Glaziers and façade crews have to carry heavy panes from the rack to the opening, raise them and set them in the frame, often where no crane can stand. We need a battery-powered mobile vacuum glass lifter that one person walks behind and controls. It works in halls and outdoors, in dust and rain, on firm floors. It must take glass lying flat or standing, turn it, and put it in place without a helper's weight on the pane.

We plan 120 machines a year. We are a maker of lifting equipment with cutting, folding, welding, machining, painting and assembly. Outside firms supply castings, forgings, gears, plastics, heat treatment, electronics, hydraulics and drives.

| Need | Target or limit |
|---|---|
| Load, glass close to the machine | 800 kg |
| Load, glass 2.1 m ahead of the front wheels | 400 kg |
| Tipping load at that reach, on the wheels | at least 1.25 × 400 kg |
| Height of an upright pane's centre | 4.3 m with 400 kg |
| Holding reserve on building sites (EN 13155) | twice the load, with any one vacuum supply lost |
| Pane positions | flat to upright; turned in its plane 90° each way; facing left or right by 80° |
| Sideways correction of the pane | 40 mm each way |
| Smallest step when placing | 5 mm |
| Width when travelling, without glass | 1,300 mm |
| Mass, complete | 2,100 kg |
| Travel speed, empty | 4 km/h |
| Floor | up to 2° out of level |
| Duty | 15 panes on one charge |
| Supply | 24 V on board, charged from a 230 V socket |

# The design

## Carrying glass ahead of the wheels

The glass hangs in front of the machine, so tipping over the front axle comes first. Legs reaching forward under the pane would carry it easily, but they would meet the wall before the glass did. I therefore balance it from behind, with a 1,850 mm wheelbase and ballast at the tail.

At full level reach the glass stands 2.60 m ahead of the front axle: 400 kg × 2.60 m = 1,040 kg·m. The 22 ballast plates weigh about 24 kg each, and their centre lies 1.63 m behind the axle, which returns about 870 kg·m. The chassis, batteries and column supply the rest. Plates of that weight lift off by hand for transport.

## A boom that closes up

A fixed boom of this reach would hold 800 kg at 2.60 m too, twice the moment above. Drawn in by 1,500 mm, the boom holds it at 1.10 m: 880 kg·m. So the boom telescopes.

One moving section would need 1,500 mm of stroke and about 500 mm of overlap, more than the 1,645 mm outer boom can house. Two sections share the stroke, 850 and 650 mm.

They are S355 tubes, 110 × 130 × 6 and 80 × 100 × 8, in a welded box of 10 mm plate. The middle tube is worst loaded at the outer boom's mouth: about 16.7 kN·m over 98 cm³, or 170 MPa. Its two main acetal pads are 482 mm apart, so the rear one takes 35 kN. That would dent the middle of a 6 mm wall, so both pads bear on two 15 mm lands beside the tube's webs.

## Raising and tipping

Electric screws would each need their own motor, and the lift alone needs some 65 kN. One 2 kW pump instead serves five cylinders in turn, each held by a load-holding valve or a closed spool.

The glass asks 400 kg × 9.81 × 4.39 m = 17 kN·m of the lift; with boom and head I estimate 28.5. An 80 mm cylinder at 200 bar gives 100 kN. On a lever of 0.44 m with the boom level that is 44 kN·m, and 31 at the ends of travel. The column leans back 15°, near the cylinder's own 9 to 15°, so it is mostly pulled rather than bent.

The pane must stay upright at every boom angle and also lie flat with the boom level, which takes 121° of tilt; I give it 135°. A cylinder straight onto the yoke's 148 mm lever would keep only 57 mm of it at the ends. A rocker and two bowed links keep 96 mm. The links' bow puts them in bending, so they are 42CrMo4.

## Holding the glass

Eight 300 mm cups work as two circuits of four, each with its own pump, tank, check valves and grip valve. One serves the outer rows and one the inner, so either alone holds the pane level. At the alarm point each circuit holds 4 × 0.067 m² × 60 kPa × 0.5 friction = 8.0 kN upright. That is twice 400 kg, but only 1.02 times 800 kg. A key therefore limits the machine to 400 kg on building sites.

## Turning and aligning the pane

In its plane, the pane turns on a crossed roller bearing behind a worm gear motor: 90 N·m through 85:17 teeth gives 450 N·m, or about 430 after losses. This turns 800 kg gripped up to 55 mm off centre, before friction.

Facing left or right is done by hand on a 45 mm kingpin. A 20 mm plunger locks it every 15° on a radius of 110 mm. With the kingpin level, 400 kg and the head put 20 kN on the plunger, 64 MPa in shear. Nobody could hold that by hand, so a solenoid frees the plunger only within 2° of plumb.

Sideways correction at the boom's tip would add weight where it tips the machine most. I slide the front axle instead, 50 mm each way on two 45 mm bars, with a 15 kN cylinder.

## Driving, steering and standing

A 1,200 W transaxle gives 85 N·m at each 400 mm wheel, 850 N in all. Rolling resistance is about 520 N with 800 kg, taken as 2% of the weight. One rear wheel steers 80° each way under the tiller.

Four arms fold back along the chassis and swing out on site. Each is a 70 × 70 × 8 tube. With 11 kN on a foot it carries at most about 270 MPa at the lock-pin hole (11 kN × 0.64 m over 26 cm³).

## Making 120 a year

That number does not repay patterns for large castings. Frames are laser-cut plate and sawn tube, mostly S355, with S235 for the tub, the ballast and smaller parts, MAG welded and painted. The main turning joints are bored after welding, since heat would pull finished bores out of line. The chassis lugs and outrigger plates are bored first and welded on mandrels.

Pins are turned from 42CrMo4, induction hardened and ground. The hood has rounded corners and 5° of draft, so it is vacuum-formed in ABS. Pads are milled acetal.

Cylinders, power unit, valves, transaxle, bearings, cups, pumps, batteries and load limiter are bought.

## Hoses and wires

The main bundle leaves the hood at the rear, passes a clamp ahead of the tiller's sweep, rounds the boom pivot and enters a drag chain. Coiled vacuum tubes follow the last section. They reach the cups through the rotating head's 80 mm bore, so turning the pane does not wind them round the outside.

## Building and service

Ballast and outriggers go on before the column and boom, so the machine cannot tip during assembly. The boom is nested and shimmed on the bench, then hoisted on by its own eye. Head, cups, controls and covers follow.

Four screws free the hood. Shims under the pads take up wear. A hand valve lowers the boom without power.

## Check against the brief

- **800 kg close in:** to be tested. With a 63 mm bore I estimate 205 bar in the tilt cylinder, above its 200 bar rating and just under the 220 bar relief. Its bore is therefore 65 mm: 205 bar × (63² − 30²) / (65² − 30²) = 189 bar. A 70 mm bore would need less, but with the same 5 mm wall its tube would fill the 80 mm between the wrist cheeks; this one leaves 2.5 mm on each side.
- **400 kg at 2.1 m:** the reach is 2.40 m; strength is to be tested.
- **Tipping, 1.25:** to be tested; estimated 1.37.
- **Pane centre at 4.3 m:** 4.79 m at the 60° end switch; load to be tested there.
- **Holding reserve:** 2.05 at 400 kg by calculation, with friction to be tested. Missed at 800 kg, with 1.02. Each circuit must have eight such cups instead of four, on a wider frame whose rails make way for them: 16.1 kN, or 2.05 times 800 kg if the friction test bears out the 0.5. The heavier head has to go through the tipping, cylinder and width sums again.
- **Pane positions:** met: flat to upright, ±180° in plane, and ±90° sideways, which is set with the pane upright.
- **Sideways correction:** met on paper, but only with all feet raised. The axle's ±50 mm swings the machine about its rear wheel by some 1.5°, so the pane moves further than 50 mm and turns slightly.
- **5 mm steps:** to be tested. At 0.3 l/min, raising moves the glass up to 14 mm/s and lowering up to 23, or 3 and 5 mm in a 0.2 s tap. Turned in its plane at full speed, the pane would move up to 1.4° in such a tap, or 24 mm at 1 m from its centre. The rotation driver therefore runs at one eighth of that speed unless the FAST button is held: 24 / 8 = 3 mm. Whether the motor turns evenly so slowly has to be tried under load.
- **Width:** met, 1,150 mm over the cups with the head straight, the cup frame turned to stand upright and the arms folded. With the frame lying across, it is about 1,400 mm.
- **Mass:** to be weighed. The planning figure is 1,600 kg; adding up the assemblies gives about 1,830 kg. Both are inside the limit.
- **4 km/h:** met on paper, 4.5 km/h with the boom in and low and the head straight; otherwise it creeps at 0.9.
- **2° floor:** missed in wind; without it, to be tested. The weakest case, head swivelled and axle fully shifted, is estimated to stand 3°. On a 2° floor that leaves 2,230 kg × 9.81 × tan 1° = 380 N of side push, which a gust on the pane can exceed. The 690 mm front track must be widened within the 1,300 mm, and the front arms moved clear of the tyres; a tipping sum with wind has to show how far. Driving up 2° with 800 kg takes about 1,420 N, more than the rated 850 N, so it relies on the motor's short peak of 2,500 N. How long the motor bears that isn't shown: its maker has to state the time, or a stronger one must be fitted.
- **15 panes:** to be tested. At 1.5 minutes of pumping and one of driving each, they take 57 of 120 Ah. Vacuum pumps and controls come on top, and at the pump motor's 110 A the batteries give less than 120 Ah; both still have to go into the sum.
- **24 V and 230 V:** met, with an on-board charger.
- **Rain and dust:** to be tested, but on wet panes the holding reserve is likely to be missed. Twice 400 kg on one circuit of four cups needs a friction of 0.49, and wet glass gives less. With the eight cups per circuit asked for above it needs 0.24, which has to be measured wet. Twice 800 kg would still need 0.49, so wet panes must stay limited to 400 kg, with the key at SITE.

Two weak spots remain. The rear wheel is heavy to steer at a standstill, over 300 N at the grip, so it is steered while rolling. For turning on the spot it needs a steering motor or a longer tiller, still to be worked out. The foot switches cannot tell whether the arms are swung out; folded, the machine stands only about 7° of side slope. Each arm needs a switch, in series with its foot's, that closes only when the arm is locked outward; its place at the lock pin and the way of its lead have still to be worked out.

## Too little grip at 800 kg, too little footing sideways

The model that follows has none of the changes still to come. The cups, the front track, the steering, the traction motor and the arm switches hold up its release.

design.py (build123d, millimetres) builds the pieces and their assembly, and ends with product, the parts list, where each made piece names the folder of its shop programs. Its other words: bodies: what moves as one, the first standing still; joins: how the copies of a body hold; joints: a tree, each at 0 in the pose drawn; stops: copies that meet at the end of a range; loops: pins that close a linkage; couples: gears, screws, belts and cables; rolls: how it runs on the floor; springs: their two ends; cables: drawn only; order: each copy with the way it comes from, and how far; show: about six seconds of the product at work; along: threaded on before the wire is fixed; carries: the load of its use; yearly: how many are made in a year; spec: the ratings, loads, sizes and flows of such a product; drives: what moves each axis; tools: tool points with their payload. Part 1 of 6:

FILE: design.py
"""Walk-behind glazing robot: eight cups, 800 kg, three-section boom, 24 V electro-hydraulic."""
import math
from functools import cache

from build123d import *


WHEELBASE = 1850
PIVOT_X, PIVOT_Z = 65, 1545  # boom pivot
LEAN = 15  # the column leans back
BOOM_ANGLE, BOOM_LOW, BOOM_HIGH = 57, -30.8, 61.8  # lift and tilt end where their cylinders do; an end switch stops the lift just short of the top
MID_STROKE, INNER_STROKE = 850, 650
WRIST = (3710, 55)  # tilt axis, along and above the boom's line through the pivot
TILT_ANGLE, TILT_DOWN, TILT_UP = -7, -100, 35  # from the boom's line
KING_X = 210  # tilt axis to swivel axis
SWIVEL_ANGLE, SWIVEL_MOST = 15, 90
HEAD_TURN = -2
SHIFT = 50  # side shift each way
STEER_MOST = 80

# ---- Fits
RUN = 0.07  # a pin is this much under its bore
END_PLAY = 0.5
HOIST_PLAY = 1.5  # the hoist pin spans four plates of rolled thickness
LEAD_IN = 0.5
EDGE_BREAK = 0.3  # on the cut edges that a hand meets; machined but not drawn
WELD_GAP = 0.4  # round a boss that is welded into a plate
JIG_PLAY = 0.2  # in pin bores that are finished first, and then welded into the chassis on a mandrel
PRESS, BUSH_PRESS, BUSH_CLOSES = 0.05, 0.09, 0.06  # a bush's bore closes by this much when it is pressed in
CLEAR = {3: 3.4, 4: 4.5, 5: 5.5, 6: 6.6, 8: 9, 10: 11, 12: 13.5, 16: 17.5, 20: 22, 30: 33}  # ISO 273 medium
PITCH = {3: 0.5, 4: 0.7, 5: 0.8, 6: 1, 8: 1.25, 10: 1.5, 12: 1.75, 16: 2, 20: 2.5, 30: 3.5}
SMALL_SENSOR, LARGE_SENSOR, SENSOR_GAP = (12, 1, 40), (30, 1.5, 60), 2  # IEC 60947-5-2 proximity switches: thread, pitch, length
BUSH_BORE, BUSH_D, BUSH_L, BUSH_FLANGE, BUSH_LIP = 45, 55, 35, 70, 3  # bronze, at pivot and kingpin
BOSS_D = 80
LIFT_PIN, WRIST_PIN, LINK_PIN, RIGGER_PIN = 35, 30, 25, 30
LINK_SEAT, WRIST_SEAT = 28, 34  # seats of ISO 3547 wrapped bushes
SMALL_DOWEL, DOWEL, STEER_DOWEL = 12, 16, 20  # ISO 2338 locating and stop pins

# ---- Chassis
HALF, SIDE_T = 250, 12
SILL_Z, FRONT_X = 120, 1625
CREST_X, CREST_Z, CREST_R = 700, 683, 1700  # the side's top edge runs level to here, then falls on an arc
TAIL = [(350, 192), (385, 150), (445, SILL_Z)]
BULKHEAD = 100  # ahead of the column's centre line
SIDE_HOLES = [(605, 475), (695, 475), (595, 605)]
ISOLATOR_AT, ISOLATOR_HOLE, ISOLATOR_FLANGE, ISOLATOR_DEEP = (503, 630), 53, (70, 70, 8), 50  # the battery isolator sits in the far side plate
ISOLATOR_SCREWS, ISOLATOR_SPINDLE = [(a * 27, b * 27) for a in (-1, 1) for b in (-1, 1)], 16
TUB_T, TUB_R, TUB_Z, TUB_X = 12, 20, 128, 1615
TUB_REAR_Z, TUB_FRONT_Z = 670, 398
DRAIN, DRAINS = 20, [(700, 0), (815, -150), (815, 150), (1040, 0), (1520, 0)]  # in the floor
TUB_HALF, FLOOR_Z = HALF - SIDE_T, TUB_Z + TUB_T
MOTOR_NOTCH, MOTOR_NOTCH_Z, MOTOR_NOTCH_R = 122, 205, 30  # half width and sill of the traction motor's way
REAR_X, REAR_TOP, REAR_LOW, REAR_SILL = -128, 553, 358, 195
ARCH_FROM, ARCH_TO, ARCH_R = 100, 307, 270
REAR_HALF, REAR_T = 118, 12
BALLAST_T, BALLAST_N, BALLAST_GAP = 20, 11, 3  # plates of 25 kg that lift off by hand
BALLAST_HALF = REAR_HALF + REAR_T + BALLAST_N * BALLAST_T
TIE_D, TIE_WASHER = 30, (31, 56, 4)  # grade 8.8: with its nut off, a stack of 270 kg bends the front bar to 175 MPa
TIE_BAR_L = 2 * (BALLAST_HALF + 40)
TIE_BARS = [(-82, 458), (217, 458)]
DECK_T, DECK_Z, DECK_X, LOW_DECK_Z, INSET = 20, 528, 205, 365, 8
DECK_DRAIN, DECK_DRAINS = 8, [(-20, s * 90) for s in (-1, 1)]  # in the lower deck; they also take the clamping bolts when it is bored
SHELF_T, SHELF_L = 25, 200
SLAB_T, SLAB_N, SLAB_X, SLAB_UNDER = 25, 8, 50, [(104, 370), (225, 320), 265]  # counterweight between the decks
BULKHEAD_PLATE_L, BULKHEAD_PLATE_AT, EARTH_AT = 350, -1306, (-140, 290)  # on the bulkhead, down the column from the pivot
INLET, INLET_AT, INLET_SCREWS = (27.5, 32), (70, 112), (-20, 20)  # cut-out of an IEC 60320 C14 inlet with fuse
LIFT_BASE, LUG_T, LUG_R, LUG_GAP, LUG_TOE = (715, 300), 20, 42, 46, 880
HOOD_T, HOOD_H, HOOD_R, HOOD_NOSE_R, HOOD_ROOT_R, HOOD_DRAFT = 3.1, 78, 38, 28, 8, 5  # the wall is drawn out of 4 mm sheet
HOOD_REAR, HOOD_LIP = 372, 22
HOOD_SLOT, HOOD_SLOT_L, HOOD_SLOT_R = 124, 383, 40
HOOD_SCREWS = (2.5, 31)  # degrees along the arc

# ---- Front axle and side shift
WHEEL_D, WHEEL_W, RIM_D, TRACK = 400, 130, 236, 690
AXLE = (WHEELBASE, WHEEL_D / 2)
AXLE_TUBE, AXLE_SHAFT, AXLE_FLANGE_T, HUB_L = 70, 40, 15, 70
AXLE_SCREWS = [(a * 48, b * 54) for a in (-1, 1) for b in (-1, 1)]
DRIVE_Z, DRIVE_D = 275, 124  # traction motor
NOSE_HALF, NOSE_T, NOSE_FLANGE_T, NOSE_FLANGE_HALF, NOSE_FLANGE_Z = 160, 25, 20, 205, 160
NOSE_X = TUB_X + NOSE_FLANGE_T
NOSE_TOP = [(NOSE_X, 442), (1775, 442), (1945, 364), (1975, 275)]
NOSE_UNDER = [(1900, 252, 20), (1805, 252, 30), (1765, 110, 30), (NOSE_X, 110)]
NOSE_SCREWS = [(s * 183, z) for s in (-1, 1) for z in (225, 295, 365)]
NOSE_DOWELS = [(s * 183, 260) for s in (-1, 1)]
NOSE_R, COVER_T = 6, 2
SHIFT_BARS, SHIFT_RAM = [(1700, 170), (1900, 318)], (1760, 392)
SHIFT_BUSH, SHIFT_FLANGE, WIPER, GREASE_GROOVE, GREASE_AT = (60, 45), (72, 5), (52, 4), (49, 4), 33  # each a diameter and a length
CARRIER_Y, CARRIER_T = 220, 20
SMALL_RAM = (40, 50, 25)  # bore, tube, rod of the shift and second telescope cylinders
RAM_FLANGE, RAM_FLANGE_T = (96, 60), 16
RAM_SCREWS = [(a * 37, b * 19) for a in (-1, 1) for b in (-1, 1)]

# ---- Steering and tiller
REAR_WHEEL_D, REAR_WHEEL_W = 300, 100
FORK_HALF, FORK_T, FORK_W, CROWN_Z, CROWN_T = 55, 10, 84, 315, 12
STEM_FLANGE, STEM_FLANGE_T, STEM_SHOULDER, STEM_SPIGOT = 84, 14, 50, (25, 6)
STEM_HEX, STEM_END, HUB_PILOT, HEX_PLAY, HEX_LEAD = 32, 36, 31.5, 0.04, 2.5  # across flats and corners; steering at rest, 250 N m, presses the hub with 35 MPa
TAPER = (40, 68, 19, 14.5)  # ISO 355 bearing 32008: bore, outside, width, outer ring's width
CUP_SEAT, CONE_SEATS = TAPER[1] - 0.04, (TAPER[0] + 0.02, TAPER[0] - 0.02)  # P7; m6 below, and g6 above, where the cone slides to set the preload
SEAL, CONE_SINK = (STEM_SHOULDER, 72, 8), 9.5  # DIN 3760 AS lip seal at each end of the head tube; the cones lie this far in
CUP_SINK = CONE_SINK + TAPER[2]
HEAD_TUBE, HEAD_BORE, HEAD_FLANGE, HEAD_FLANGE_T, HEAD_TOP = 88, 60, 140, 12, 560
HEAD_PLAY, SPOT_FACE = 0.1, (142, 1)  # both decks are bored in line, and the flange's seat faced, once the rear frame is welded
HEAD_Z = LOW_DECK_Z + SPOT_FACE[1] - HEAD_FLANGE_T
STEM_CIRCLE, HEAD_CIRCLE, STOP_CIRCLE = 66, 116, 140
TILLER_HUB, TILLER_HUB_Z, TILLER_HUB_NECK, TILLER_HUB_TOP = 90, HEAD_TOP - CONE_SINK, 17, 600
STEM_CAP, STEM_CAP_T, STEM_SHIM = 44, 8, (13, 19, 1)  # the cap draws hub and bearings together, and is bolted tight on a shim that is chosen for their preload
FINGER_Z, FINGER_DEEP = 584, 22
TILLER_PIVOT, TILLER_D, TILLER_WALL, TILLER_BEND_R = (-10, 650), 40, 3, 120
TILLER_LEAN, TILLER_KINK, TILLER_DROP = 34, 22, 50
TILLER_TAIL, TILLER_LOWER, TILLER_UPPER, TILLER_STOP = 26, 220, 505, 45
TILLER_CABLE_AT, TILLER_CABLE_HOLE, GRIP_SCREW_AT, HOOK_AT = 125, 14, 30, 100
SLEEVE_D, SLEEVE_BORE, SLEEVE_L, TILLER_LUG_T, TILLER_LUG_FOOT, FRICTION_T = 25, 16.5, 47.5, 8, 26, 3
TILLER_HALF = (SLEEVE_L + END_PLAY) / 2 + FRICTION_T  # to each lug: the tiller swings freely
STRUT_RAM, STRUT_CLOSED, STRUT_STROKE, STRUT_EYE, STRUT_FOOT, STRUT_BOSS = (16, 18, 8), 165, 80, (8, 16, 10), (-55, -38), 16  # gas spring on the far side
HOOK_D, HOOK_L = 10, 45

# The sleeve hands 121 kN to the tube's top and bottom wall; its weld alone yields at 190 kN, and the tail behind it at a further 70.
RIGGER, RIGGER_WALL, RIGGER_L, RIGGER_TAIL, RIGGER_END, RIGGER_Z = 70, 8, 680, 44, 40, 168  # the tail is rounded about the pivot
RIGGER_ARMS = [((1405, -296), -121), ((1520, -380), -44)]  # pivot, heading; the front arm clears its tyre at full side shift
RIGGER_PLATE_T, RIGGER_GAP, LOCK_AT, LOCK_D, LOCK_HOLE, LOCK_L = 12, 1, 40, 12, 12.5, 108
RIGGER_SLEEVE, SLEEVE_BEVEL = 50, 6  # in a drilled hole; the weld fills the bevel at each end
RIGGER_PLATE = [(1330, -HALF), (1340, -345, 25), (1490, -423, 40), (1568, -423, 20), (1602, -385, 20), (1615, -HALF)]
RIGGER_TIE_X, RIGGER_TIE_Z = 1445, 195  # across the tub, between the upper plates
FOOT_NUT, FOOT_COLLAR, FOOT_THREAD_L = 25, (35, 10), 32
NUT_PLAY, NUT_FLANGE, NUT_FLOAT, NUT_PROUD = 0.4, (64, 6), 6, 8  # the nut drops when its foot is raised; a foot that bears pushes its flange onto a switch
NUT_SCREW_AT, FOOT_SWITCH_AT, FOOT_SWITCH_L, FOOT_LEAD_AT = 22, -27, 26, 150  # from the foot's axis; the lead leaves the arm so far from its pivot
LEAD_HOLE, LEAD_WAYS = 12, [(x, s * 212) for s in (-1, 1) for x in (1470, 1520)]  # and enters the tub's floor here
FOOT_PAD, FOOT_PAD_H, FOOT_H, TOMMY_Z = 86, 36, 282, 270
FOOT_TURNS = (RIGGER_Z - RIGGER / 2 - FOOT_COLLAR[1] - FOOT_PAD_H) / PITCH[16]

# ---- Under the hood, all of it
BATTERY, BATTERY_R, BATTERY_X, BATTERY_Y, BATTERY_STEP = (407, 173, 233), 8, 815, 149, 26
POST_D, BOOT_STRETCH = 18, 0.6
FENCE, FENCE_GAP, BAND_T = 10, 2.5, 3  # a battery may be 2 over size each way; a sponge band round its foot takes up the gap
CLAMP_T, CLAMP_W, CLAMP_RODS, CLAMP_ROD_L = 8, 160, 223, 270
CLAMP_FRONT, CLAMP_TONGUE = 148, 28  # only a tongue runs on, between the terminals
CLAMP_Z = FLOOR_Z + BATTERY[2]
TANK_D, TANK_WALL, TANK_L, TANK_X, TANK_END, TANK_END_T = 140, 3, 210, 30, 154, 10
PORT, PORT_PITCH, TANK_PORT = 13.2, 1.337, 35  # ISO 228 G1/4
PUMP_X, PUMP_FEET = -150, [(a * 50, b * 30) for a in (-1, 1) for b in (-1, 1)]
POWER_UNIT, POWER_TANK = (1200, 100), (210, 230, 250)
POWER_FEET = [(a * 117, b * 90) for a in (-1, 1) for b in (-1, 1)]
VALVE_BLOCK, VALVE_STEP, VALVE_FEET = (1200, -135), 49, [(a * 137, b * 22) for a in (-1, 1) for b in (-1, 1)]
CONTACTORS, FUSE, TURN_DRIVER, SWITCHGEAR_FEET = [(1395, 185), (1395, -190)], (1390, 0), (1390, 107), [(-34, 0), (34, 0)]
LIMITER, LIMITER_Z, LIMITER_CASE = (1510, -178), RIGGER_TIE_Z + RIGGER_PLATE_T, (52, 100, 50)  # on the outrigger tie
WALL_UNIT, WALL_BASE, WALL_CASE, WALL_CASE_Z = (640, 540), (170, 156), (170, 100), 498  # charger and traction controller, 12 above the vacuum pumps
FOOT_T = 6  # mounting feet of the bought units

# ---- Column and control box
COLUMN_L, COLUMN_DEEP, COLUMN_HALF, COLUMN_T, COLUMN_TOP_R = 1320, 180, 60, 12, 60
WEB_T, WEB_TOP = 10, 70
COLUMN_FOOT, COLUMN_FOOT_T = (194, 228), 20
COLUMN_SCREWS = [(f, s * 86) for f in (-69, -23, 23, 69) for s in (-1, 1)]
COLUMN_DOWELS = [(-45, 0), (45, 0)]
PIVOT_BOSS_L, PENDANT, PENDANT_AT = 121, (70, 240, 50), -290  # the pendant hangs on the far cheek
BOX, BOX_DEEP, BOX_T, BOX_AT = 294, 160, 2, (217, 938)
BOX_SCREWS = [(f, c) for f in (-40, 40) for c in (-550, -700)]  # on the column
RIM, RIM_T, RIM_SINK, GASKET_T = 13, 4, 2, 3  # the lid seats on the walls, and squeezes its gasket by a third
BOX_IN, BOX_MOUTH = BOX - 2 * BOX_T, BOX_DEEP - BOX_T
LID_SCREWS = [(a * (BOX_IN - RIM) / 2, b * (BOX_IN - RIM) / 2) for a in (-1, 0, 1) for b in (-1, 0, 1) if a or b]
DISPLAY, DISPLAY_BODY, DISPLAY_SCREWS, DISPLAYS = (106, 50), (76, 36), 44, [(-84, 102), (84, 102)]
STOP_BUTTON, KEY_SWITCH, SOUNDER = (88, 100), (-45, 100), (75, 45)
GLANDS = [(-105, 45), (-60, 45), *[(-105 + 44 * k, 100) for k in range(6)]]  # sensing tubes, pendant, tiller, head, drive, valves, supply, limiter
PANEL_HOLE, GLAND_HOLE = 22.3, 20.5  # IEC 60947-5-1 button; M20 gland
HOSE_CLAMP, HOSE_CLAMP_BORE, HOSE_CLAMP_AT = (30, 64, 54), 36, (112, 48)  # on the box's rear wall
BOARD, BOARD_T, BOARD_Y, STANDOFF, STANDOFF_HOLE = (250, 200), 1.6, -10, 15, 4.2
BOARD_HOLES, PLUG_ROWS = [(a * 118, b * 93) for a in (-1, 0, 1) for b in (-1, 0, 1)], (-80, 80)
PLUGS = {"tiller": -96, "pendant": -54, "head": -21, "drive": 38, "valves": 72, "supply": 102, "limiter": -88, "key": -70, "display A": -40, "display B": 35, "stop": 65, "sounder": 100}  # along the lower row, then the upper

# ---- Boom: x along it from the pivot, z above the pivot
LINE = 152  # centre line of the sections
PAD, PAD_GAP, PAD_SCREWS, PAD_SINK, SEAM_GROOVE = (80, 80, 7.6), 9, (-20, 20), 5.1, (30, 1.5)
LONG_PAD, PAD_RELIEF = (120, 86, PAD[2]), (56, 1.5)  # the two pads that carry the mid section bear on two lands, one beside each web
LONG_PAD_BACK = (LONG_PAD[0] - PAD[0]) / 2  # their front ends line up with the other pads'
LONG_PAD_SCREWS = [x + LONG_PAD_BACK for x in PAD_SCREWS]
PAD_SHIM = 1  # none to two under a pad leave 0.4 at the tightest place of the stroke, and take up wear; one is drawn
PAD_INSERT, PAD_SLEEVE = (7, 6), (11, 2.5)  # diameter, length
MID, INNER, TUBE_WALL, INNER_WALL = (110, 130), (80, 100), 6, 8  # width, height
MID_REAR, MID_FRONT, INNER_REAR, INNER_FRONT = 880, 2545, 1945, 3335
OUTER_HALF, OUTER_HIGH, OUTER_T = MID[0] / 2 + PAD_GAP, MID[1] / 2 + PAD_GAP, 10
OUTER_REAR, OUTER_FRONT, OUTER_LOW, OUTER_TOP, BOTTOM_REAR = -135, 1510, 60, 265, 130
HEEL_R, LIFT_EYE, LIFT_EYE_R = 95, (448, -5), 55
PIVOT_RING, PIVOT_RING_T, PIVOT_SPIGOT = 104, 10, 62
LIFT_RING, LIFT_RING_T, LIFT_SPIGOT = 66, 6, 50
HOIST_EYE, HOIST_EYE_R, HOIST_FOOT = (412, 392), 38, (300, 505, 205)
DOUBLER, DOUBLER_T = (190, 175), 6
STRAP, STRAP_X, STRAP_HOLE = (100, 25), 1454, 14  # backs the bottom plate under the loaded pad
ANCHOR_X, ANCHOR_T, ANCHOR_LOW = -95, 20, 100
TRAY_FROM, TRAY_L, TRAY_Z, TRAY, TRAY_T, TRAY_SCREWS, TRAY_KEY_HOLE = 255, 935, 125, (62, 58), 2, (90, 470, 850), 12
TRAY_ANGLE, TRAY_ANGLE_L, TRAY_ANGLE_HOLE, TRAY_ANGLES = (50, 4), 30, 35, (317, 1090)  # under the tray
REEL_AT, REEL_D, REEL_W, WIRE_Y, WIRE_POST, WIRE_POST_D, WIRE_EYE_T = (1140, 145), 100, 50, 93, (3240, 195), 16, 2  # the limiter's reel on the far side
REEL_WIRE = 2500  # what the reel can pay out; the telescopes reach their stops first
CHAIN_ANCHOR_X, CHAIN_ANCHOR, CHAIN_ANCHOR_SCREWS = 1195, (40, 108, 60), [(1215, 140), (1215, 215)]
PAD_BACK, REAR_PAD_AT = 43, 105  # pads' centres from the sections' ends
GLAND_PINS, GLAND_PIN_L, GLAND_FLOAT = [(25, -33), (25, 33)], 120, 2  # the first telescope cylinder finds its own line on two pins
SLIDER, SLIDER_AT = (62.5, 25), INNER_REAR + 45  # its tail stays inside the inner section
BOOM_IN_AT, INCLINE_AT, INCLINE_FEET = (MID_REAR - MID_STROKE + 12, 0), (150, 0), [(-22, 0), (22, 0)]  # switches on the boom's top plate
COLLAR = [(2385, 95), (2385, 35, 8), (2450, 32, 20), (2520, 62, 20), (2540, 110, 10), (2540, 205, 8), (2468, 290, 10), (2425, 290, 10), (2385, 205, 8)]
COLLAR_T, COLLAR_STRAP = 8, (24, 20)
RAM_Z, RAM_REAR, BRACKET_X, BRACKET_T, BRACKET_TOP = 272, 1400, 2440, 20, 302  # the tilt cylinder passes over with 10 to spare
ROD_EYE = (3280, RAM_Z)
JUNCTION, JUNCTION_AT, JUNCTION_SCREWS = (64, 95, 70), (2420, 215), [(2402, 185), (2438, 185)]  # hose block on the collar

# ---- Wrist
CHEEK_T, CHEEK_NOSE_R, PLUG_WELD, PLUG_WELDS = 12, 48, 9, [(3245, LINE), (3305, LINE)]
TRUNNION, TRUNNION_R, TRUNNION_DEEP = (3225, 368), 58, 20
TRUNNION_FLANGE, TRUNNION_FLANGE_T, TRUNNION_CIRCLE = 66, 8, 48
CHEEK_HEEL = [(3215, 205), (3215, 95, 10), (3265, 95, 10), (3265, 8, 10)]
ROCKER_PIVOT, ROCKER_TIP, ROCKER_T, ROCKER_Y, ROCKER_R, ROCKER_BOSS = (3500, 50), (3470, 378), 8, 23, 28, (45, 76)
LINK_T, LINK_W, LINK_BOW, LINK_Y = 12, 58, 58, 10.5
HORN, HORN_ANGLE, HORN_R, HORN_T, HORN_TOE = 148, 77, 30, 20, 125  # the yoke's lever
YOKE_HALF, YOKE_T, YOKE_HIGH, YOKE_FROM, YOKE_R = 32, 8, 52, 62, 46
YOKE_PLATE_T, YOKE_PLATE_W, INDEX_R, INDEX_PLATE_R, INDEX_STEP, INDEX_D, INDEX_HOLE = 12, 92, 110, 132, 15, 20, 20.5
FINGER_W, HORN_FLAT = 16, (12, 1.5)  # the swivel switch's target; the set screw's seat on the horn pin
WRIST_BOSS, KING_BOSS_L = (55, 75), 130
EAR_Z, EAR_T, EAR_R, EAR_HORN, EAR_FOOT, EAR_WAY = 68.25, 20, 52, 102, 80, (190, 44)
EAR_WEB_X, EAR_WEB_Y, EAR_WEB_T = 140, 44, 8
FILTER_AT = (48, -68)
LEVEL_AT, LEVEL_SWITCH = (48, 68), (28, 36)  # the level switch stands on the upper ear, parallel to the kingpin: its diameter and height

# ---- Head: z from the swivel axis toward the glass, x along the rails
BACK_Z, BACK_T, BACK_R, BACK_LOW, HOSE_WAY = 265, 15, 160, 205, 80
SLEW_SEAT, SLEW_PLAY, SLEW_RELIEF = 3, 0.05, (192, 1)  # the recess that centres the bearing; its floor keeps off the inner ring
SLEW = (115, 240, 28, 178)  # crossed roller bearing: bore, outside, width, rollers' circle
SLEW_INNER, SLEW_OUTER, SLEW_SCREWS, SLEW_SINK = 139, 217, 12, 8.6
MODULE, GEAR_TEETH, PINION_TEETH, BACKLASH, GEAR_W, GEAR_BOSS = 3, 85, 17, 0.2, 20, (162, 3)
PINION_ANGLE, PINION_BORE, PINION_HUB, PINION_W, PINION_KEY = 246, 22, (40, 12), 18, (6, 13.8)
GEARBOX_SPIGOT, TURN_SHAFT = 56, 25  # the spigot sets the gears' distance, and carries a bearing right under the pinion
GEARBOX_SCREWS = [(a * 56, b) for a in (-1, 1) for b in (0, -35)]
GUARD_T, GUARD_R, GUARD_H, GUARD_LEG = 2, 148, 44, 202
SHUTTER_R, SHUTTER_REACH, SHUTTER_SCREWS = 183, 90, (-100, 100)  # the guard's end cover
GEAR_PILOT = (0.04, 4)  # play in the bearing's bore, length
SLEW_Z = BACK_Z + BACK_T - SLEW_SEAT
GEAR_Z = SLEW_Z + SLEW[2]
HUB_Z, HUB_T, HUB_PLATE = GEAR_Z + GEAR_BOSS[1] + GEAR_W, 12, (400, 370)
BAR, BAR_WALL, BAR_L, ROWS = 50, 4, 960, (-549, -183, 183, 549)
BAR_Z = HUB_Z + HUB_T
RAIL, RAIL_L, RAIL_Y, RUNG_X = (50, 40), 1170, 160, 385
SADDLE_W, SADDLE_T = 60, 4  # over the outer bars, where they cross the rails
CUP_D, CUP_Y, CUP_STEM, CUP_GIVE, CUP_H, CUP_PLATE, CUP_PORT, CUP_CLOCK = 300, 425, 20, 7, 47, 190, 62, 28
SPRING_D, SPRING_WIRE, SPRING_L, SPRING_FREE, SPRING_COILS = 36, 3.5, 32, 42, 3
MANIFOLD, MANIFOLD_X, MANIFOLD_SCREWS = (30, 110, 24), 115, (-30, 30)

# ---- Pins: diameter, grip, thread of the keeper screw
PINS = {
    "Pivot pin": (BUSH_BORE, 2 * (OUTER_HALF + OUTER_T + PIVOT_RING_T), 20),
    "King pin": (BUSH_BORE, 2 * (EAR_Z + EAR_T), 20),
    "Lift pin": (LIFT_PIN, 2 * (OUTER_HALF + OUTER_T + LIFT_RING_T), 16),
    "Base pin": (LIFT_PIN, LUG_GAP + 2 * LUG_T, 16),
    "Wrist pin": (WRIST_PIN, INNER[0] + 2 * CHEEK_T, 12),
    "Cheek pin": (LINK_PIN, INNER[0] + 2 * CHEEK_T, 8),
    "Rocker pin": (LINK_PIN, 2 * (ROCKER_Y + ROCKER_T), 8),
    "Horn pin": (LINK_PIN, 2 * (LINK_Y + LINK_T), 8),
    "Hoist pin": (LINK_PIN, 2 * (OUTER_HALF + 2 * OUTER_T), 8),
    "Axle pin": (LINK_PIN, 2 * (FORK_HALF + FORK_T), 8),
    "Outrigger pin": (RIGGER_PIN, RIGGER + 2 * (RIGGER_GAP + RIGGER_PLATE_T), 12),
}
PIN_HEAD = {45: (58, 8), 35: (48, 6), 30: (43, 6), 25: (34, 5)}
LOCKED_PINS = ["Pivot pin", "Lift pin", "Base pin", "Rocker pin", "King pin", "Wrist pin", "Cheek pin"]  # a flat on the head lies against a block, so that only the bushes run
PIN_FLAT, PIN_STOP, PIN_STOP_GAP = 1.5, (8, 20, 5), 0.3  # the flat's height over the shank
KEEPER = {8: (30, 1.5, 16), 12: (37, 3, 25), 16: (50, 3, 30), 20: (60, 4, 35)}  # washer's diameter and thickness, screw's length

LOW = (Align.CENTER, Align.CENTER, Align.MIN)
HIGH = (Align.CENTER, Align.CENTER, Align.MAX)
SIDES = (-1, 1)  # near, far
X, Y, Z = Vector(1, 0, 0), Vector(0, 1, 0), Vector(0, 0, 1)


# ================================================================ geometry
def sin(a): return math.sin(math.radians(a))
def cos(a): return math.cos(math.radians(a))
def tan(a): return math.tan(math.radians(a))
def polar(r, a, at=(0, 0)): return at[0] + r * cos(a), at[1] + r * sin(a)
def heading(a, b): return math.degrees(math.atan2(b[1] - a[1], b[0] - a[0]))
def ring_of(d, n, start=0): return [polar(d / 2, start + 360 * k / n) for k in range(n)]
def moved(points, by): return [(x + by[0], y + by[1]) for x, y in points]
def xz(p, y=0): return p[0], y, p[1]
def turned(p, a, at=(0, 0)): return polar(p[1], a + 90, polar(p[0], a, at))


def slant(ahead, z):
    """The point at height z on a line parallel to the column."""
    return PIVOT_X + (PIVOT_Z - z) * tan(LEAN) + ahead / cos(LEAN), z


def crest(x, above=0):
    """The point over x on the side's arc."""
    return x, CREST_Z - CREST_R + math.sqrt((CREST_R + above) ** 2 - (x - CREST_X) ** 2)


def lift_eye(angle):
    return turned(LIFT_EYE, angle, (PIVOT_X, PIVOT_Z))


def outline(*corners):
    """A face through corners (x, y) or (x, y, radius)."""
    with BuildSketch(mode=Mode.PRIVATE) as shape:
        Polygon(*[c[:2] for c in corners], align=None)
        for c in corners:
            if len(c) > 2:
                fillet(shape.vertices().sort_by_distance((*c[:2], 0))[0], c[2])
    return shape.face()


def belt(*rounds):
    """A face inside a belt laid anticlockwise round circles (x, y, r); r < 0 is a hollow, r = 0 a corner."""
    runs = []
    for a, b in zip(rounds, (*rounds[1:], rounds[0])):
        out = heading(a, b) - 90 - math.degrees(math.asin((b[2] - a[2]) / math.dist(a[:2], b[:2])))
        runs.append((polar(a[2], out, a), polar(b[2], out, b), out))
    edges = []
    for c, before, after in zip(rounds, (runs[-1], *runs), runs):
        if c[2]:
            sweep = (after[2] - before[2]) % 360 - (360 if c[2] < 0 else 0)
            edges.append(Edge.make_three_point_arc(before[1], polar(c[2], before[2] + sweep / 2, c), after[0]))
        edges.append(Edge.make_line(after[0], after[1]))
    return Face(Wire(edges))


def strip(points, t, r):
    """The section of a folded strip: points are the corners of its outer face, which turns left; r is the inside radius."""
    ways = [heading(a, b) for a, b in zip(points, points[1:])]
    inner = [polar(t, ways[0] + 90, points[0])]
    for p, a, b in zip(points[1:], ways, ways[1:]):
        turn = (b - a) % 360
        inner.append((*polar(t / cos(turn / 2), a + turn / 2 + 90, p), r))
    inner.append(polar(t, ways[-1] + 90, points[-1]))
    return outline(points[0], *[(*p, r + t) for p in points[1:-1]], points[-1], *inner[::-1])


def box_section(w, h, wall):
    """EN 10219 hollow section."""
    with BuildSketch(mode=Mode.PRIVATE) as section:
        RectangleRounded(w, h, 2 * wall)
        RectangleRounded(w - 2 * wall, h - 2 * wall, wall, mode=Mode.SUBTRACT)
    return section.face()


def gear_face(teeth):
    """20 degree involute teeth, the first on +x."""
    pitch = MODULE * teeth / 2
    base, tip, root = pitch * cos(20), pitch + MODULE, pitch - 1.25 * MODULE
    involute = lambda r: math.degrees(math.sqrt(r * r - base * base) / base - math.acos(base / r))
    half = lambda r: 90 / teeth - math.degrees(BACKLASH / 2 / pitch) + involute(pitch) - involute(max(r, base))
    start = max(root, base)
    radii, edges = (start, (2 * start + tip) / 3, (start + 2 * tip) / 3, tip), []
    for k in range(teeth):
        a, step = 360 * k / teeth, 360 / teeth
        edges.append(Edge.make_spline([Vector(polar(r, a - half(r))) for r in radii]))
        edges.append(Edge.make_three_point_arc(polar(tip, a - half(tip)), polar(tip, a), polar(tip, a + half(tip))))
        edges.append(Edge.make_spline([Vector(polar(r, a + half(r))) for r in radii[::-1]]))
        edges.append(Edge.make_three_point_arc(polar(root, a + half(root)), polar(root, a + step / 2), polar(root, a + step - half(root))))
        if root < base:
            edges += [Edge.make_line(polar(root, a + s * half(root)), polar(base, a + s * half(root))) for s in SIDES]
    return Face(Wire(edges))


def holes(d, points):
    with Locations(*points):
        Circle(d / 2, mode=Mode.SUBTRACT)


def seats(d, points, top):
    """Reamed or bored holes, each with its lead-in."""
    with Locations(*[(*p, top) for p in points]):
        CounterSinkHole(d / 2, d / 2 + LEAD_IN, counter_sink_angle=90)


def aim(point, way):
    """A place whose z axis points that way."""
    return Location(Plane(origin=point, z_dir=way))


def rod(d, a, b, mode=Mode.ADD):
    """A round feature from point a to point b."""
    with Locations(aim(a, Vector(b) - Vector(a))):
        Cylinder(d / 2, math.dist(a, b), align=LOW, mode=mode)


def bore(d, a, b):
    rod(d, a, b, Mode.SUBTRACT)


def block(size, at, r=0, mode=Mode.ADD):
    """A block standing on point at, its upright edges rounded by r."""
    with BuildSketch(Plane(origin=at), mode=Mode.PRIVATE) as plan:
        RectangleRounded(*size[:2], r) if r else Rectangle(*size[:2])
    extrude(plan.sketch, size[2], mode=mode)


def lathe(*points):
    """The half section (radius, z) of a round piece."""
    return Plane.XZ * outline(*points)


def tube_section(d, inside, length, lead=1):
    r, b = d / 2, inside / 2
    return lathe((b + lead, 0), (r - lead, 0), (r, lead), (r, length - lead), (r - lead, length), (b + lead, length), (b, length - lead), (b, lead))


# ---- Sizes that follow from those above
LIFT_L = math.dist(LIFT_BASE, lift_eye(BOOM_ANGLE))
LIFT_CLOSED, LIFT_STROKE = 1045, 650
HORN_EYE, HORN_AT = polar(HORN, HORN_ANGLE), polar(HORN, HORN_ANGLE + TILT_ANGLE, WRIST)
LINK_L, ROCKER_L, TILT_L = math.dist(ROCKER_TIP, HORN_AT), math.dist(ROCKER_PIVOT, ROCKER_TIP), math.dist(TRUNNION, ROCKER_TIP)
TILT_CLOSED, TILT_STROKE = 122, 360
PINION_AT = polar(MODULE * (GEAR_TEETH + PINION_TEETH) / 2, PINION_ANGLE)
PINION_CLOCK = PINION_ANGLE + 180 + 180 / PINION_TEETH + (PINION_ANGLE - HEAD_TURN) * GEAR_TEETH / PINION_TEETH
STEER_STOPS = [polar(STOP_CIRCLE / 2, s * (STEER_MOST + math.degrees(math.asin(2 * STEER_DOWEL / STOP_CIRCLE)))) for s in SIDES]
TILLER_STOPS = [turned((TILLER_STOP, -(TILLER_D + DOWEL) / 2), 90 + TILLER_LEAN), turned((TILLER_STOP, (TILLER_D + DOWEL) / 2), 90 + TILLER_LEAN + TILLER_DROP)]
TILLER_BEND = turned((TILLER_LOWER, -TILLER_BEND_R), 90 + TILLER_LEAN)  # centre of the bend
TILLER_TOP = turned((TILLER_UPPER, TILLER_BEND_R), 90 + TILLER_LEAN - TILLER_KINK, TILLER_BEND)
TILLER_SWITCH = polar(TILLER_STOP, 90 + TILLER_LEAN + TILLER_DROP / 2)  # sees the tube between its two braking zones
STRUT_TOP, STRUT_SEAT = polar(TILLER_LOWER, 90 + TILLER_LEAN), TILLER_HALF + TILLER_LUG_T
STRUT_L = math.dist(STRUT_TOP, STRUT_FOOT)
RIGGER_OFF = (RIGGER + SMALL_DOWEL) / 2
RIGGER_STOPS = [turned((RIGGER_OFF * tan((180 + RIGGER_ARMS[0][1]) / 2), RIGGER_OFF), RIGGER_ARMS[0][1], RIGGER_ARMS[0][0]),  # rear arm, both ways
                turned((38, RIGGER_OFF), RIGGER_ARMS[1][1], RIGGER_ARMS[1][0]), turned((55, -RIGGER_OFF), 180, RIGGER_ARMS[1][0])]  # front arm, out and in
COVER_SCREWS = [(polar(along, heading(a, b), a), heading(a, b) + 90) for a, b, along in ((*NOSE_TOP[:2], 30), (*NOSE_TOP[2:], 60))]


# ================================================================ made pieces: chassis
def make_side_plate():
    with BuildPart() as part:
        with BuildSketch():
            with BuildLine():
                Polyline((CREST_X, CREST_Z), slant(BULKHEAD, CREST_Z), slant(BULKHEAD, TAIL[0][1]), *TAIL, (FRONT_X, SILL_Z), crest(FRONT_X))
                RadiusArc((CREST_X, CREST_Z), crest(FRONT_X), CREST_R)
            make_face()
            holes(CLEAR[6], SIDE_HOLES)
        extrude(amount=SIDE_T)
        for a in HOOD_SCREWS:  # tapped in the top edge
            bore(5, *[(*polar(CREST_R + out, 90 - a, (CREST_X, CREST_Z - CREST_R)), SIDE_T / 2) for out in (1, -14)])
    return part.part


def make_far_side_plate():
    with BuildPart() as part:
        add(make_side_plate())
        for d, points in ((ISOLATOR_HOLE, [ISOLATOR_AT]), (5, moved(ISOLATOR_SCREWS, ISOLATOR_AT))):
            for p in points:
                bore(d, (*p, 0), (*p, SIDE_T))
    return part.part


TUB_LINE = [slant(BULKHEAD, TUB_REAR_Z), slant(BULKHEAD, TUB_Z), (TUB_X, TUB_Z), (TUB_X, TUB_FRONT_Z)]
CLAMP_POINTS = [(BATTERY_X + a * CLAMP_RODS, s * BATTERY_Y) for s in SIDES for a in SIDES]
UNIT_POINTS = moved(POWER_FEET, POWER_UNIT) + moved(VALVE_FEET, VALVE_BLOCK)
SWITCHGEAR_POINTS = [p for at in (*CONTACTORS, FUSE, TURN_DRIVER) for p in moved(SWITCHGEAR_FEET, at)]


def make_tub():  # bulkhead, floor and front wall in one fold
    with BuildPart() as part:
        extrude(Plane.XZ * strip(TUB_LINE, TUB_T, TUB_R), TUB_HALF, both=True)
        with BuildSketch(Plane.YZ.offset(TUB_X)):
            with Locations((0, TUB_FRONT_Z)):
                RectangleRounded(2 * MOTOR_NOTCH, 2 * (TUB_FRONT_Z - MOTOR_NOTCH_Z), MOTOR_NOTCH_R)
            with Locations(*NOSE_SCREWS):
                Circle(CLEAR[16] / 2)
            with Locations(*NOSE_DOWELS):
                Circle(SMALL_DOWEL / 2)
        extrude(amount=-TUB_T, mode=Mode.SUBTRACT)
        for d, points in ((8, CLAMP_POINTS + UNIT_POINTS), (6, SWITCHGEAR_POINTS), (DRAIN, DRAINS), (LEAD_HOLE, LEAD_WAYS)):
            for p in points:
                bore(d, (*p, TUB_Z), (*p, FLOOR_Z))
    return part.part


def rear_outline(ahead):
    with BuildSketch(mode=Mode.PRIVATE) as shape:
        with BuildLine():
            Polyline((ARCH_TO, REAR_SILL), slant(ahead, REAR_SILL), slant(ahead, REAR_TOP), (REAR_X, REAR_TOP), (REAR_X, REAR_LOW), (ARCH_FROM, REAR_LOW))
            RadiusArc((ARCH_FROM, REAR_LOW), (ARCH_TO, REAR_SILL), ARCH_R)
        make_face()
        fillet(shape.vertices().group_by(Axis.X)[0], 6)
        holes(CLEAR[TIE_D], TIE_BARS)
    return shape.face()


def make_rear_cheek():
    with BuildPart() as part:
        extrude(rear_outline(BULKHEAD), REAR_T, dir=(0, 0, 1))
    return part.part


def make_ballast_plate():
    with BuildPart() as part:
        extrude(rear_outline(BULKHEAD - BALLAST_GAP), BALLAST_T, dir=(0, 0, 1))
    return part.part


def make_rear_deck():
    with BuildPart() as part:
        with BuildSketch():
            with Locations((REAR_X + INSET, 0)):
                Rectangle(DECK_X - REAR_X - INSET, 2 * REAR_HALF, align=(Align.MIN, Align.CENTER))
            holes(HEAD_TUBE, [(0, 0)])
        extrude(amount=DECK_T)
        seats(STEER_DOWEL, STEER_STOPS, DECK_T)
    return part.part


def make_lower_deck():
    with BuildPart() as part:
        with BuildSketch():
            with Locations((REAR_X + INSET, 0)):
                Rectangle(ARCH_FROM - REAR_X - INSET, 2 * REAR_HALF, align=(Align.MIN, Align.CENTER))
            holes(HEAD_TUBE, [(0, 0)])
            holes(10, ring_of(HEAD_CIRCLE, 4, 45))
            holes(DECK_DRAIN, DECK_DRAINS)
        extrude(amount=DECK_T)
        Cylinder(SPOT_FACE[0] / 2, SPOT_FACE[1], align=LOW, mode=Mode.SUBTRACT)
    return part.part


def make_rear_wall():
    with BuildPart() as part:
        with BuildSketch():
            Rectangle(2 * REAR_HALF, DECK_Z - LOW_DECK_Z - DECK_T, align=(Align.CENTER, Align.MIN))
            with Locations(INLET_AT):
                RectangleRounded(*INLET, 2, mode=Mode.SUBTRACT)
            holes(3, moved([(x, 0) for x in INLET_SCREWS], INLET_AT))
        extrude(amount=REAR_T)
    return part.part


def make_ballast_slab():  # stands on the lower deck, behind the column
    behind, sill = -SHELF_L / 2 - BALLAST_GAP, LOW_DECK_Z + DECK_T
    with BuildPart() as part:
        with BuildSketch():
            add(outline((SLAB_X, sill), (SLAB_UNDER[0][0], sill), *SLAB_UNDER[:2], slant(behind, SLAB_UNDER[2]), slant(behind, DECK_Z), (SLAB_X, DECK_Z)))
            holes(CLEAR[TIE_D], TIE_BARS[1:])
            with Locations(TIE_BARS[1]):  # the tie bar's way is open to the front edge
                Rectangle(SHELF_L / 2, CLEAR[TIE_D], rotation=LEAN, align=(Align.MIN, Align.CENTER), mode=Mode.SUBTRACT)
        extrude(amount=SLAB_T)
    return part.part


def make_bulkhead_plate():  # carries the column's moment across to the side plates
    with BuildPart() as part:
        with BuildSketch():
            Rectangle(2 * TUB_HALF, BULKHEAD_PLATE_L, align=(Align.CENTER, Align.MIN))
            holes(6, [EARTH_AT])
        extrude(amount=SLAB_T)
    return part.part


def make_column_shelf():
    with BuildPart() as part:
        with BuildSketch():
            Rectangle(SHELF_L, 2 * REAR_HALF)
            holes(20, COLUMN_SCREWS)
            holes(DOWEL, COLUMN_DOWELS)
        extrude(amount=SHELF_T)
    return part.part


def make_lift_lug():  # ties the cylinder's foot to floor and bulkhead
    wall, relief = BULKHEAD + TUB_T, 35
    with BuildPart() as part:
        with BuildSketch():
            add(belt((slant(wall, FLOOR_Z)[0] + relief, FLOOR_Z, 0), (LUG_TOE, FLOOR_Z, 0), (LUG_TOE, FLOOR_Z + 25, 0), (*LIFT_BASE, LUG_R),
                     (*slant(wall, LIFT_BASE[1]), 0), (*slant(wall, FLOOR_Z + relief), 0)))
        extrude(amount=LUG_T)
        seats(LIFT_PIN + JIG_PLAY, [LIFT_BASE], LUG_T)
    return part.part


def hood_form(out, over=0):
    """The hood's inner face moved out by out, as a solid; it runs on by over past the trimmed edges."""
    rear, high, centre = HOOD_REAR - over, HOOD_H - HOOD_T + out, CREST_Z - CREST_R
    half, front = HALF - HOOD_LIP + out, FRONT_X - HOOD_LIP + out
    top, foot = half - high * tan(HOOD_DRAFT), half + 20 * tan(HOOD_DRAFT)
    section = Plane.YZ.offset(CREST_X) * outline((-foot, CREST_Z - 20), (foot, CREST_Z - 20), (top, CREST_Z + high, HOOD_R - HOOD_T + out), (-top, CREST_Z + high, HOOD_R - HOOD_T + out))
    nose = Plane(origin=xz(crest(FRONT_X - HOOD_LIP)), z_dir=(cos(HOOD_DRAFT), 0, sin(HOOD_DRAFT))).offset(out)
    end = FRONT_X + over
    with BuildPart(mode=Mode.PRIVATE) as form:
        extrude(section, CREST_X - rear, dir=(-1, 0, 0))
        revolve(section, Axis((CREST_X, 0, centre), (0, 1, 0)), 38)
        split(bisect_by=nose, keep=Keep.BOTTOM)
        fillet(form.faces().sort_by(Axis.X)[-1].edges().sort_by(Axis.Z)[1:], HOOD_NOSE_R - HOOD_T + out)
        with BuildSketch(Plane.XZ):  # the deck that forms the lip
            with BuildLine():
                Polyline((CREST_X, CREST_Z + out), (rear, CREST_Z + out), (rear, crest(end)[1] - 10), (end, crest(end)[1] - 10), crest(end, out))
                RadiusArc((CREST_X, CREST_Z + out), crest(end, out), CREST_R + out)
            make_face()
        extrude(amount=HALF + over, both=True)
        on_deck = lambda p: abs(p.Z - (crest(p.X, out)[1] if p.X > CREST_X else CREST_Z + out)) < 0.01 and abs(p.Y) < half + 1 and p.X < front + 5
        fillet([e for e in form.edges() if all(on_deck(e @ k) for k in (0, 0.5, 1))], HOOD_ROOT_R - out)
    return form.part

def make_hood():
    with BuildPart() as part:
        add(hood_form(HOOD_T))
        add(hood_form(0, 20), mode=Mode.SUBTRACT)
        with BuildSketch(Plane(origin=(HOOD_REAR, 0, CREST_Z + HOOD_H / 2))):  # the lift cylinder's slot
            RectangleRounded(2 * HOOD_SLOT_L, HOOD_SLOT, HOOD_SLOT_R)
        extrude(amount=HOOD_H, mode=Mode.SUBTRACT)
        for a in HOOD_SCREWS:
            for s in SIDES:
                bore(CLEAR[5], *[xz(polar(CREST_R + out, 90 - a, (CREST_X, CREST_Z - CREST_R)), s * (HALF - SIDE_T / 2)) for out in (-1, HOOD_T + 1)])
    return part.part


def make_battery_fence():  # pens a battery in against the side plate; welded along its outer edge only
    length, width = BATTERY[0] + 2 * FENCE_GAP, BATTERY[1] + 2 * FENCE_GAP
    with BuildPart() as part:
        with BuildSketch():
            with Locations((0, -FENCE / 2)):
                Rectangle(length + 2 * FENCE, width + FENCE)
            with Locations((0, FENCE)):
                RectangleRounded(length, width + 2 * FENCE, 5, mode=Mode.SUBTRACT)
        extrude(amount=FENCE)
    return part.part


def make_battery_clamp():  # also the base of a vacuum circuit
    with BuildPart() as part:
        with BuildSketch():
            end, half, tongue = CLAMP_RODS + 15, CLAMP_W / 2, CLAMP_TONGUE / 2
            side = [(-end, -half, 15), (CLAMP_FRONT, -half, 3), (CLAMP_FRONT, -tongue, 4), (end, -tongue, 10)]
            add(outline(*side, *[(x, -y, r) for x, y, r in side[::-1]]))
            holes(CLEAR[8], [(s * CLAMP_RODS, 0) for s in SIDES])
            holes(5, moved(PUMP_FEET, (PUMP_X, 0)))
        extrude(amount=CLAMP_T)
    return part.part


def make_tank_tube():
    with BuildPart() as part:
        with BuildSketch():
            Circle(TANK_D / 2)
            Circle(TANK_D / 2 - TANK_WALL, mode=Mode.SUBTRACT)
        extrude(amount=TANK_L)
    return part.part


def make_tank_end():
    r = TANK_END / 2
    with BuildPart() as part:
        with BuildSketch():
            add(belt((15 - r, -r, 0), (r - 15, -r, 0), (0, 0.5, r)))
            holes(PORT, [(0, TANK_PORT)])  # G1/4
        extrude(amount=TANK_END_T)
    return part.part


# ================================================================ made pieces: front axle
def make_nose_flange():
    with BuildPart() as part:
        with BuildSketch():
            with Locations((0, NOSE_FLANGE_Z)):
                RectangleRounded(2 * NOSE_FLANGE_HALF, TUB_FRONT_Z - NOSE_FLANGE_Z, 10, align=(Align.CENTER, Align.MIN))
            with Locations((0, TUB_FRONT_Z)):
                RectangleRounded(2 * MOTOR_NOTCH, 2 * (TUB_FRONT_Z - MOTOR_NOTCH_Z), MOTOR_NOTCH_R, mode=Mode.SUBTRACT)
            holes(16, NOSE_SCREWS)
            holes(SMALL_DOWEL, NOSE_DOWELS)
        extrude(amount=NOSE_FLANGE_T)
    return part.part


def make_nose_cheek():
    with BuildPart() as part:
        with BuildSketch():
            add(outline(*NOSE_UNDER[::-1], (NOSE_TOP[3][0] + 2, NOSE_TOP[3][1] - 2 * tan(-heading(*NOSE_TOP[2:]))), (*NOSE_TOP[2], NOSE_R), (*NOSE_TOP[1], NOSE_R), NOSE_TOP[0]))
            with Locations((SHIFT_RAM[0], SHIFT_RAM[1] + 50)):
                SlotCenterToCenter(100, SMALL_RAM[2] + 5, rotation=90, mode=Mode.SUBTRACT)
            holes(CLEAR[8], moved(RAM_SCREWS, SHIFT_RAM))
        extrude(amount=NOSE_T)
        for p, a in COVER_SCREWS:
            bore(6, (*p, NOSE_T / 2), (*polar(-14, a, p), NOSE_T / 2))
        seats(SHIFT_BUSH[0], SHIFT_BARS, NOSE_T)
    return part.part


def cover_line():
    ways = [heading(a, b) for a, b in zip(NOSE_TOP, NOSE_TOP[1:])]
    bends = [polar(COVER_T / cos((a - b) / 2), (a + b) / 2 + 90, p) for p, a, b in zip(NOSE_TOP[1:], ways, ways[1:])]
    return [polar(COVER_T, ways[-1] + 90, NOSE_TOP[-1]), *bends[::-1], polar(COVER_T, 90, NOSE_TOP[0])]


def make_nose_cover():
    with BuildPart() as part:
        extrude(Plane.XZ * strip(cover_line(), COVER_T, NOSE_R), NOSE_HALF, both=True)
        for p, a in COVER_SCREWS:
            for s in SIDES:
                bore(CLEAR[6], xz(p, s * (NOSE_HALF - NOSE_T / 2)), xz(polar(COVER_T, a, p), s * (NOSE_HALF - NOSE_T / 2)))
    return part.part


def make_axle_plate():  # hangs the transaxle on the shift bars
    with BuildPart() as part:
        with BuildSketch():
            add(belt((*SHIFT_BARS[0], 45), (AXLE[0] + 55, AXLE[1] - 58, 22), (*SHIFT_BARS[1], 42), (*SHIFT_RAM, 28)))
            with Locations((AXLE[0] + 100, AXLE[1])):
                SlotCenterToCenter(200, AXLE_TUBE + 2, mode=Mode.SUBTRACT)
            holes(CLEAR[16], [SHIFT_RAM])
            holes(12, moved(AXLE_SCREWS, AXLE))
        extrude(amount=CARRIER_T)
        seats(BUSH_BORE, SHIFT_BARS, CARRIER_T)
    return part.part


SHIFT_BAR_L, SHIFT_BAR_TAP = 2 * (CARRIER_Y + CARRIER_T), 39


def make_shift_bar():
    r = (BUSH_BORE - RUN) / 2
    with BuildPart() as part:
        revolve(lathe((0, 0), (r - 1.5, 0), (r, 1.5), (r, SHIFT_BAR_L - 1.5), (r - 1.5, SHIFT_BAR_L), (0, SHIFT_BAR_L)), Axis.Z)
        bore(20, (0, 0, 0), (0, 0, SHIFT_BAR_TAP))
        bore(20, (0, 0, SHIFT_BAR_L), (0, 0, SHIFT_BAR_L - SHIFT_BAR_TAP))
    return part.part


def make_bronze_bush():
    b, r, f = (BUSH_BORE + BUSH_CLOSES) / 2, (BUSH_D + BUSH_PRESS) / 2, BUSH_FLANGE / 2
    with BuildPart() as part:
        revolve(lathe((b + 0.5, -BUSH_L), (r - 0.5, -BUSH_L), (r, 1.5 - BUSH_L), (r, 0), (f, 0), (f, BUSH_LIP), (b + 0.5, BUSH_LIP), (b, BUSH_LIP - 0.5), (b, 0.5 - BUSH_L)), Axis.Z)
    return part.part


def make_shift_bush():  # greased between two wipers
    b, r, f, lip, end = (BUSH_BORE + BUSH_CLOSES) / 2, (SHIFT_BUSH[0] + BUSH_PRESS) / 2, SHIFT_FLANGE[0] / 2, SHIFT_FLANGE[1], -SHIFT_BUSH[1]
    with BuildPart() as part:
        revolve(lathe((b, end), (r - 0.5, end), (r, end + 1.5), (r, 0), (f, 0), (f, lip), (b, lip)), Axis.Z)
        for (d, length), z in ((WIPER, end), (WIPER, lip - WIPER[1]), (GREASE_GROOVE, -GREASE_AT - GREASE_GROOVE[1] / 2)):
            bore(d, (0, 0, z), (0, 0, z + length))
        bore(6, (b - 2, 0, -GREASE_AT), (r + 1, 0, -GREASE_AT))
    return part.part


# ================================================================ made pieces: steering, tiller, outriggers
def make_head_tube():  # its bearings are packed with grease for life
    r, b, seat, seal, top, f = (HEAD_TUBE - HEAD_PLAY) / 2, HEAD_BORE / 2, CUP_SEAT / 2, SEAL[1] / 2, HEAD_TOP - HEAD_Z, HEAD_FLANGE / 2
    mouth = [(b, CUP_SINK), (seat, CUP_SINK), (seat, SEAL[2] + 1), (seat + 0.5, SEAL[2] + 0.5), (seal, SEAL[2] + 0.5), (seal, 1), (seal + 0.4, 0)]
    with BuildPart() as part:
        revolve(lathe(*mouth, (f, 0), (f, HEAD_FLANGE_T), (r, HEAD_FLANGE_T), (r, top - 1), (r - 1, top), *[(x, top - z) for x, z in mouth[::-1]]), Axis.Z)
        for p in ring_of(HEAD_CIRCLE, 4, 45):
            bore(CLEAR[10], (*p, 0), (*p, HEAD_FLANGE_T))
    return part.part


STEM_Z = CROWN_Z + CROWN_T
STEM_L, STEM_TAP = TILLER_HUB_TOP - STEM_SHIM[2] - STEM_Z, 28
STEM_SEAT, STEM_NECK = HEAD_Z + CONE_SINK - STEM_Z, TILLER_HUB_Z - 1 - STEM_Z


def make_steering_stem():
    seat, neck, end = STEM_SEAT, STEM_NECK, STEM_END / 2
    tight, easy = (d / 2 for d in CONE_SEATS)
    spigot, low = (STEM_SPIGOT[0] - RUN) / 2, -STEM_SPIGOT[1]
    with BuildPart() as part:
        revolve(lathe((0, low), (spigot - 0.5, low), (spigot, low + 0.5), (spigot, 0), (STEM_FLANGE / 2, 0), (STEM_FLANGE / 2, STEM_FLANGE_T),
                      (STEM_SHOULDER / 2, STEM_FLANGE_T), (STEM_SHOULDER / 2, seat - 2), (STEM_SHOULDER / 2 - 1, seat), (tight, seat),
                      (tight, seat + TAPER[2]), (easy, seat + TAPER[2] + 2), (easy, neck - 1), (easy - 1, neck), (end, neck), (end, STEM_L - HEX_LEAD), (end - HEX_LEAD, STEM_L), (0, STEM_L)), Axis.Z)
        bore(12, (0, 0, STEM_L), (0, 0, STEM_L - STEM_TAP))
        for p in ring_of(STEM_CIRCLE, 4, 45):
            bore(10, (*p, 0), (*p, STEM_FLANGE_T))
        with BuildSketch(Plane.XY.offset(neck)):
            Circle(easy)
            RegularPolygon((STEM_HEX - HEX_PLAY) / 2, 6, major_radius=False, rotation=30, mode=Mode.SUBTRACT)
        extrude(amount=STEM_L - neck, mode=Mode.SUBTRACT)
    return part.part


def make_stem_cap():
    with BuildPart() as part:
        with BuildSketch():
            Circle(STEM_CAP / 2)
            holes(CLEAR[12], [(0, 0)])
        extrude(amount=STEM_CAP_T)
    return part.part


def make_fork_crown():
    with BuildPart() as part:
        with BuildSketch():
            RectangleRounded(FORK_W + 2 * INSET, 2 * (FORK_HALF + FORK_T + INSET), 6)
            holes(CLEAR[10], ring_of(STEM_CIRCLE, 4, 45))
        extrude(amount=CROWN_T)
        seats(STEM_SPIGOT[0], [(0, 0)], CROWN_T)
    return part.part


def make_fork_leg():
    high = CROWN_Z - REAR_WHEEL_D / 2
    with BuildPart() as part:
        with BuildSketch():
            add(belt((0, 0, 28), (FORK_W / 2, high, 0), (-FORK_W / 2, high, 0)))
        extrude(amount=FORK_T)
        seats(LINK_PIN, [(0, 0)], FORK_T)
    return part.part


def tiller_hub_section():
    b, r, neck, top = HUB_PILOT / 2, TILLER_HUB / 2, STEM_SHOULDER / 2, TILLER_HUB_TOP - TILLER_HUB_Z
    return [(b + HEX_LEAD + 1, 0), (neck - 1, 0), (neck, 2), (neck, TILLER_HUB_NECK), (r, TILLER_HUB_NECK), (r, top - 1), (r - 1, top), (b + 1, top), (b, top - 1), (b, HEX_LEAD + 1)]
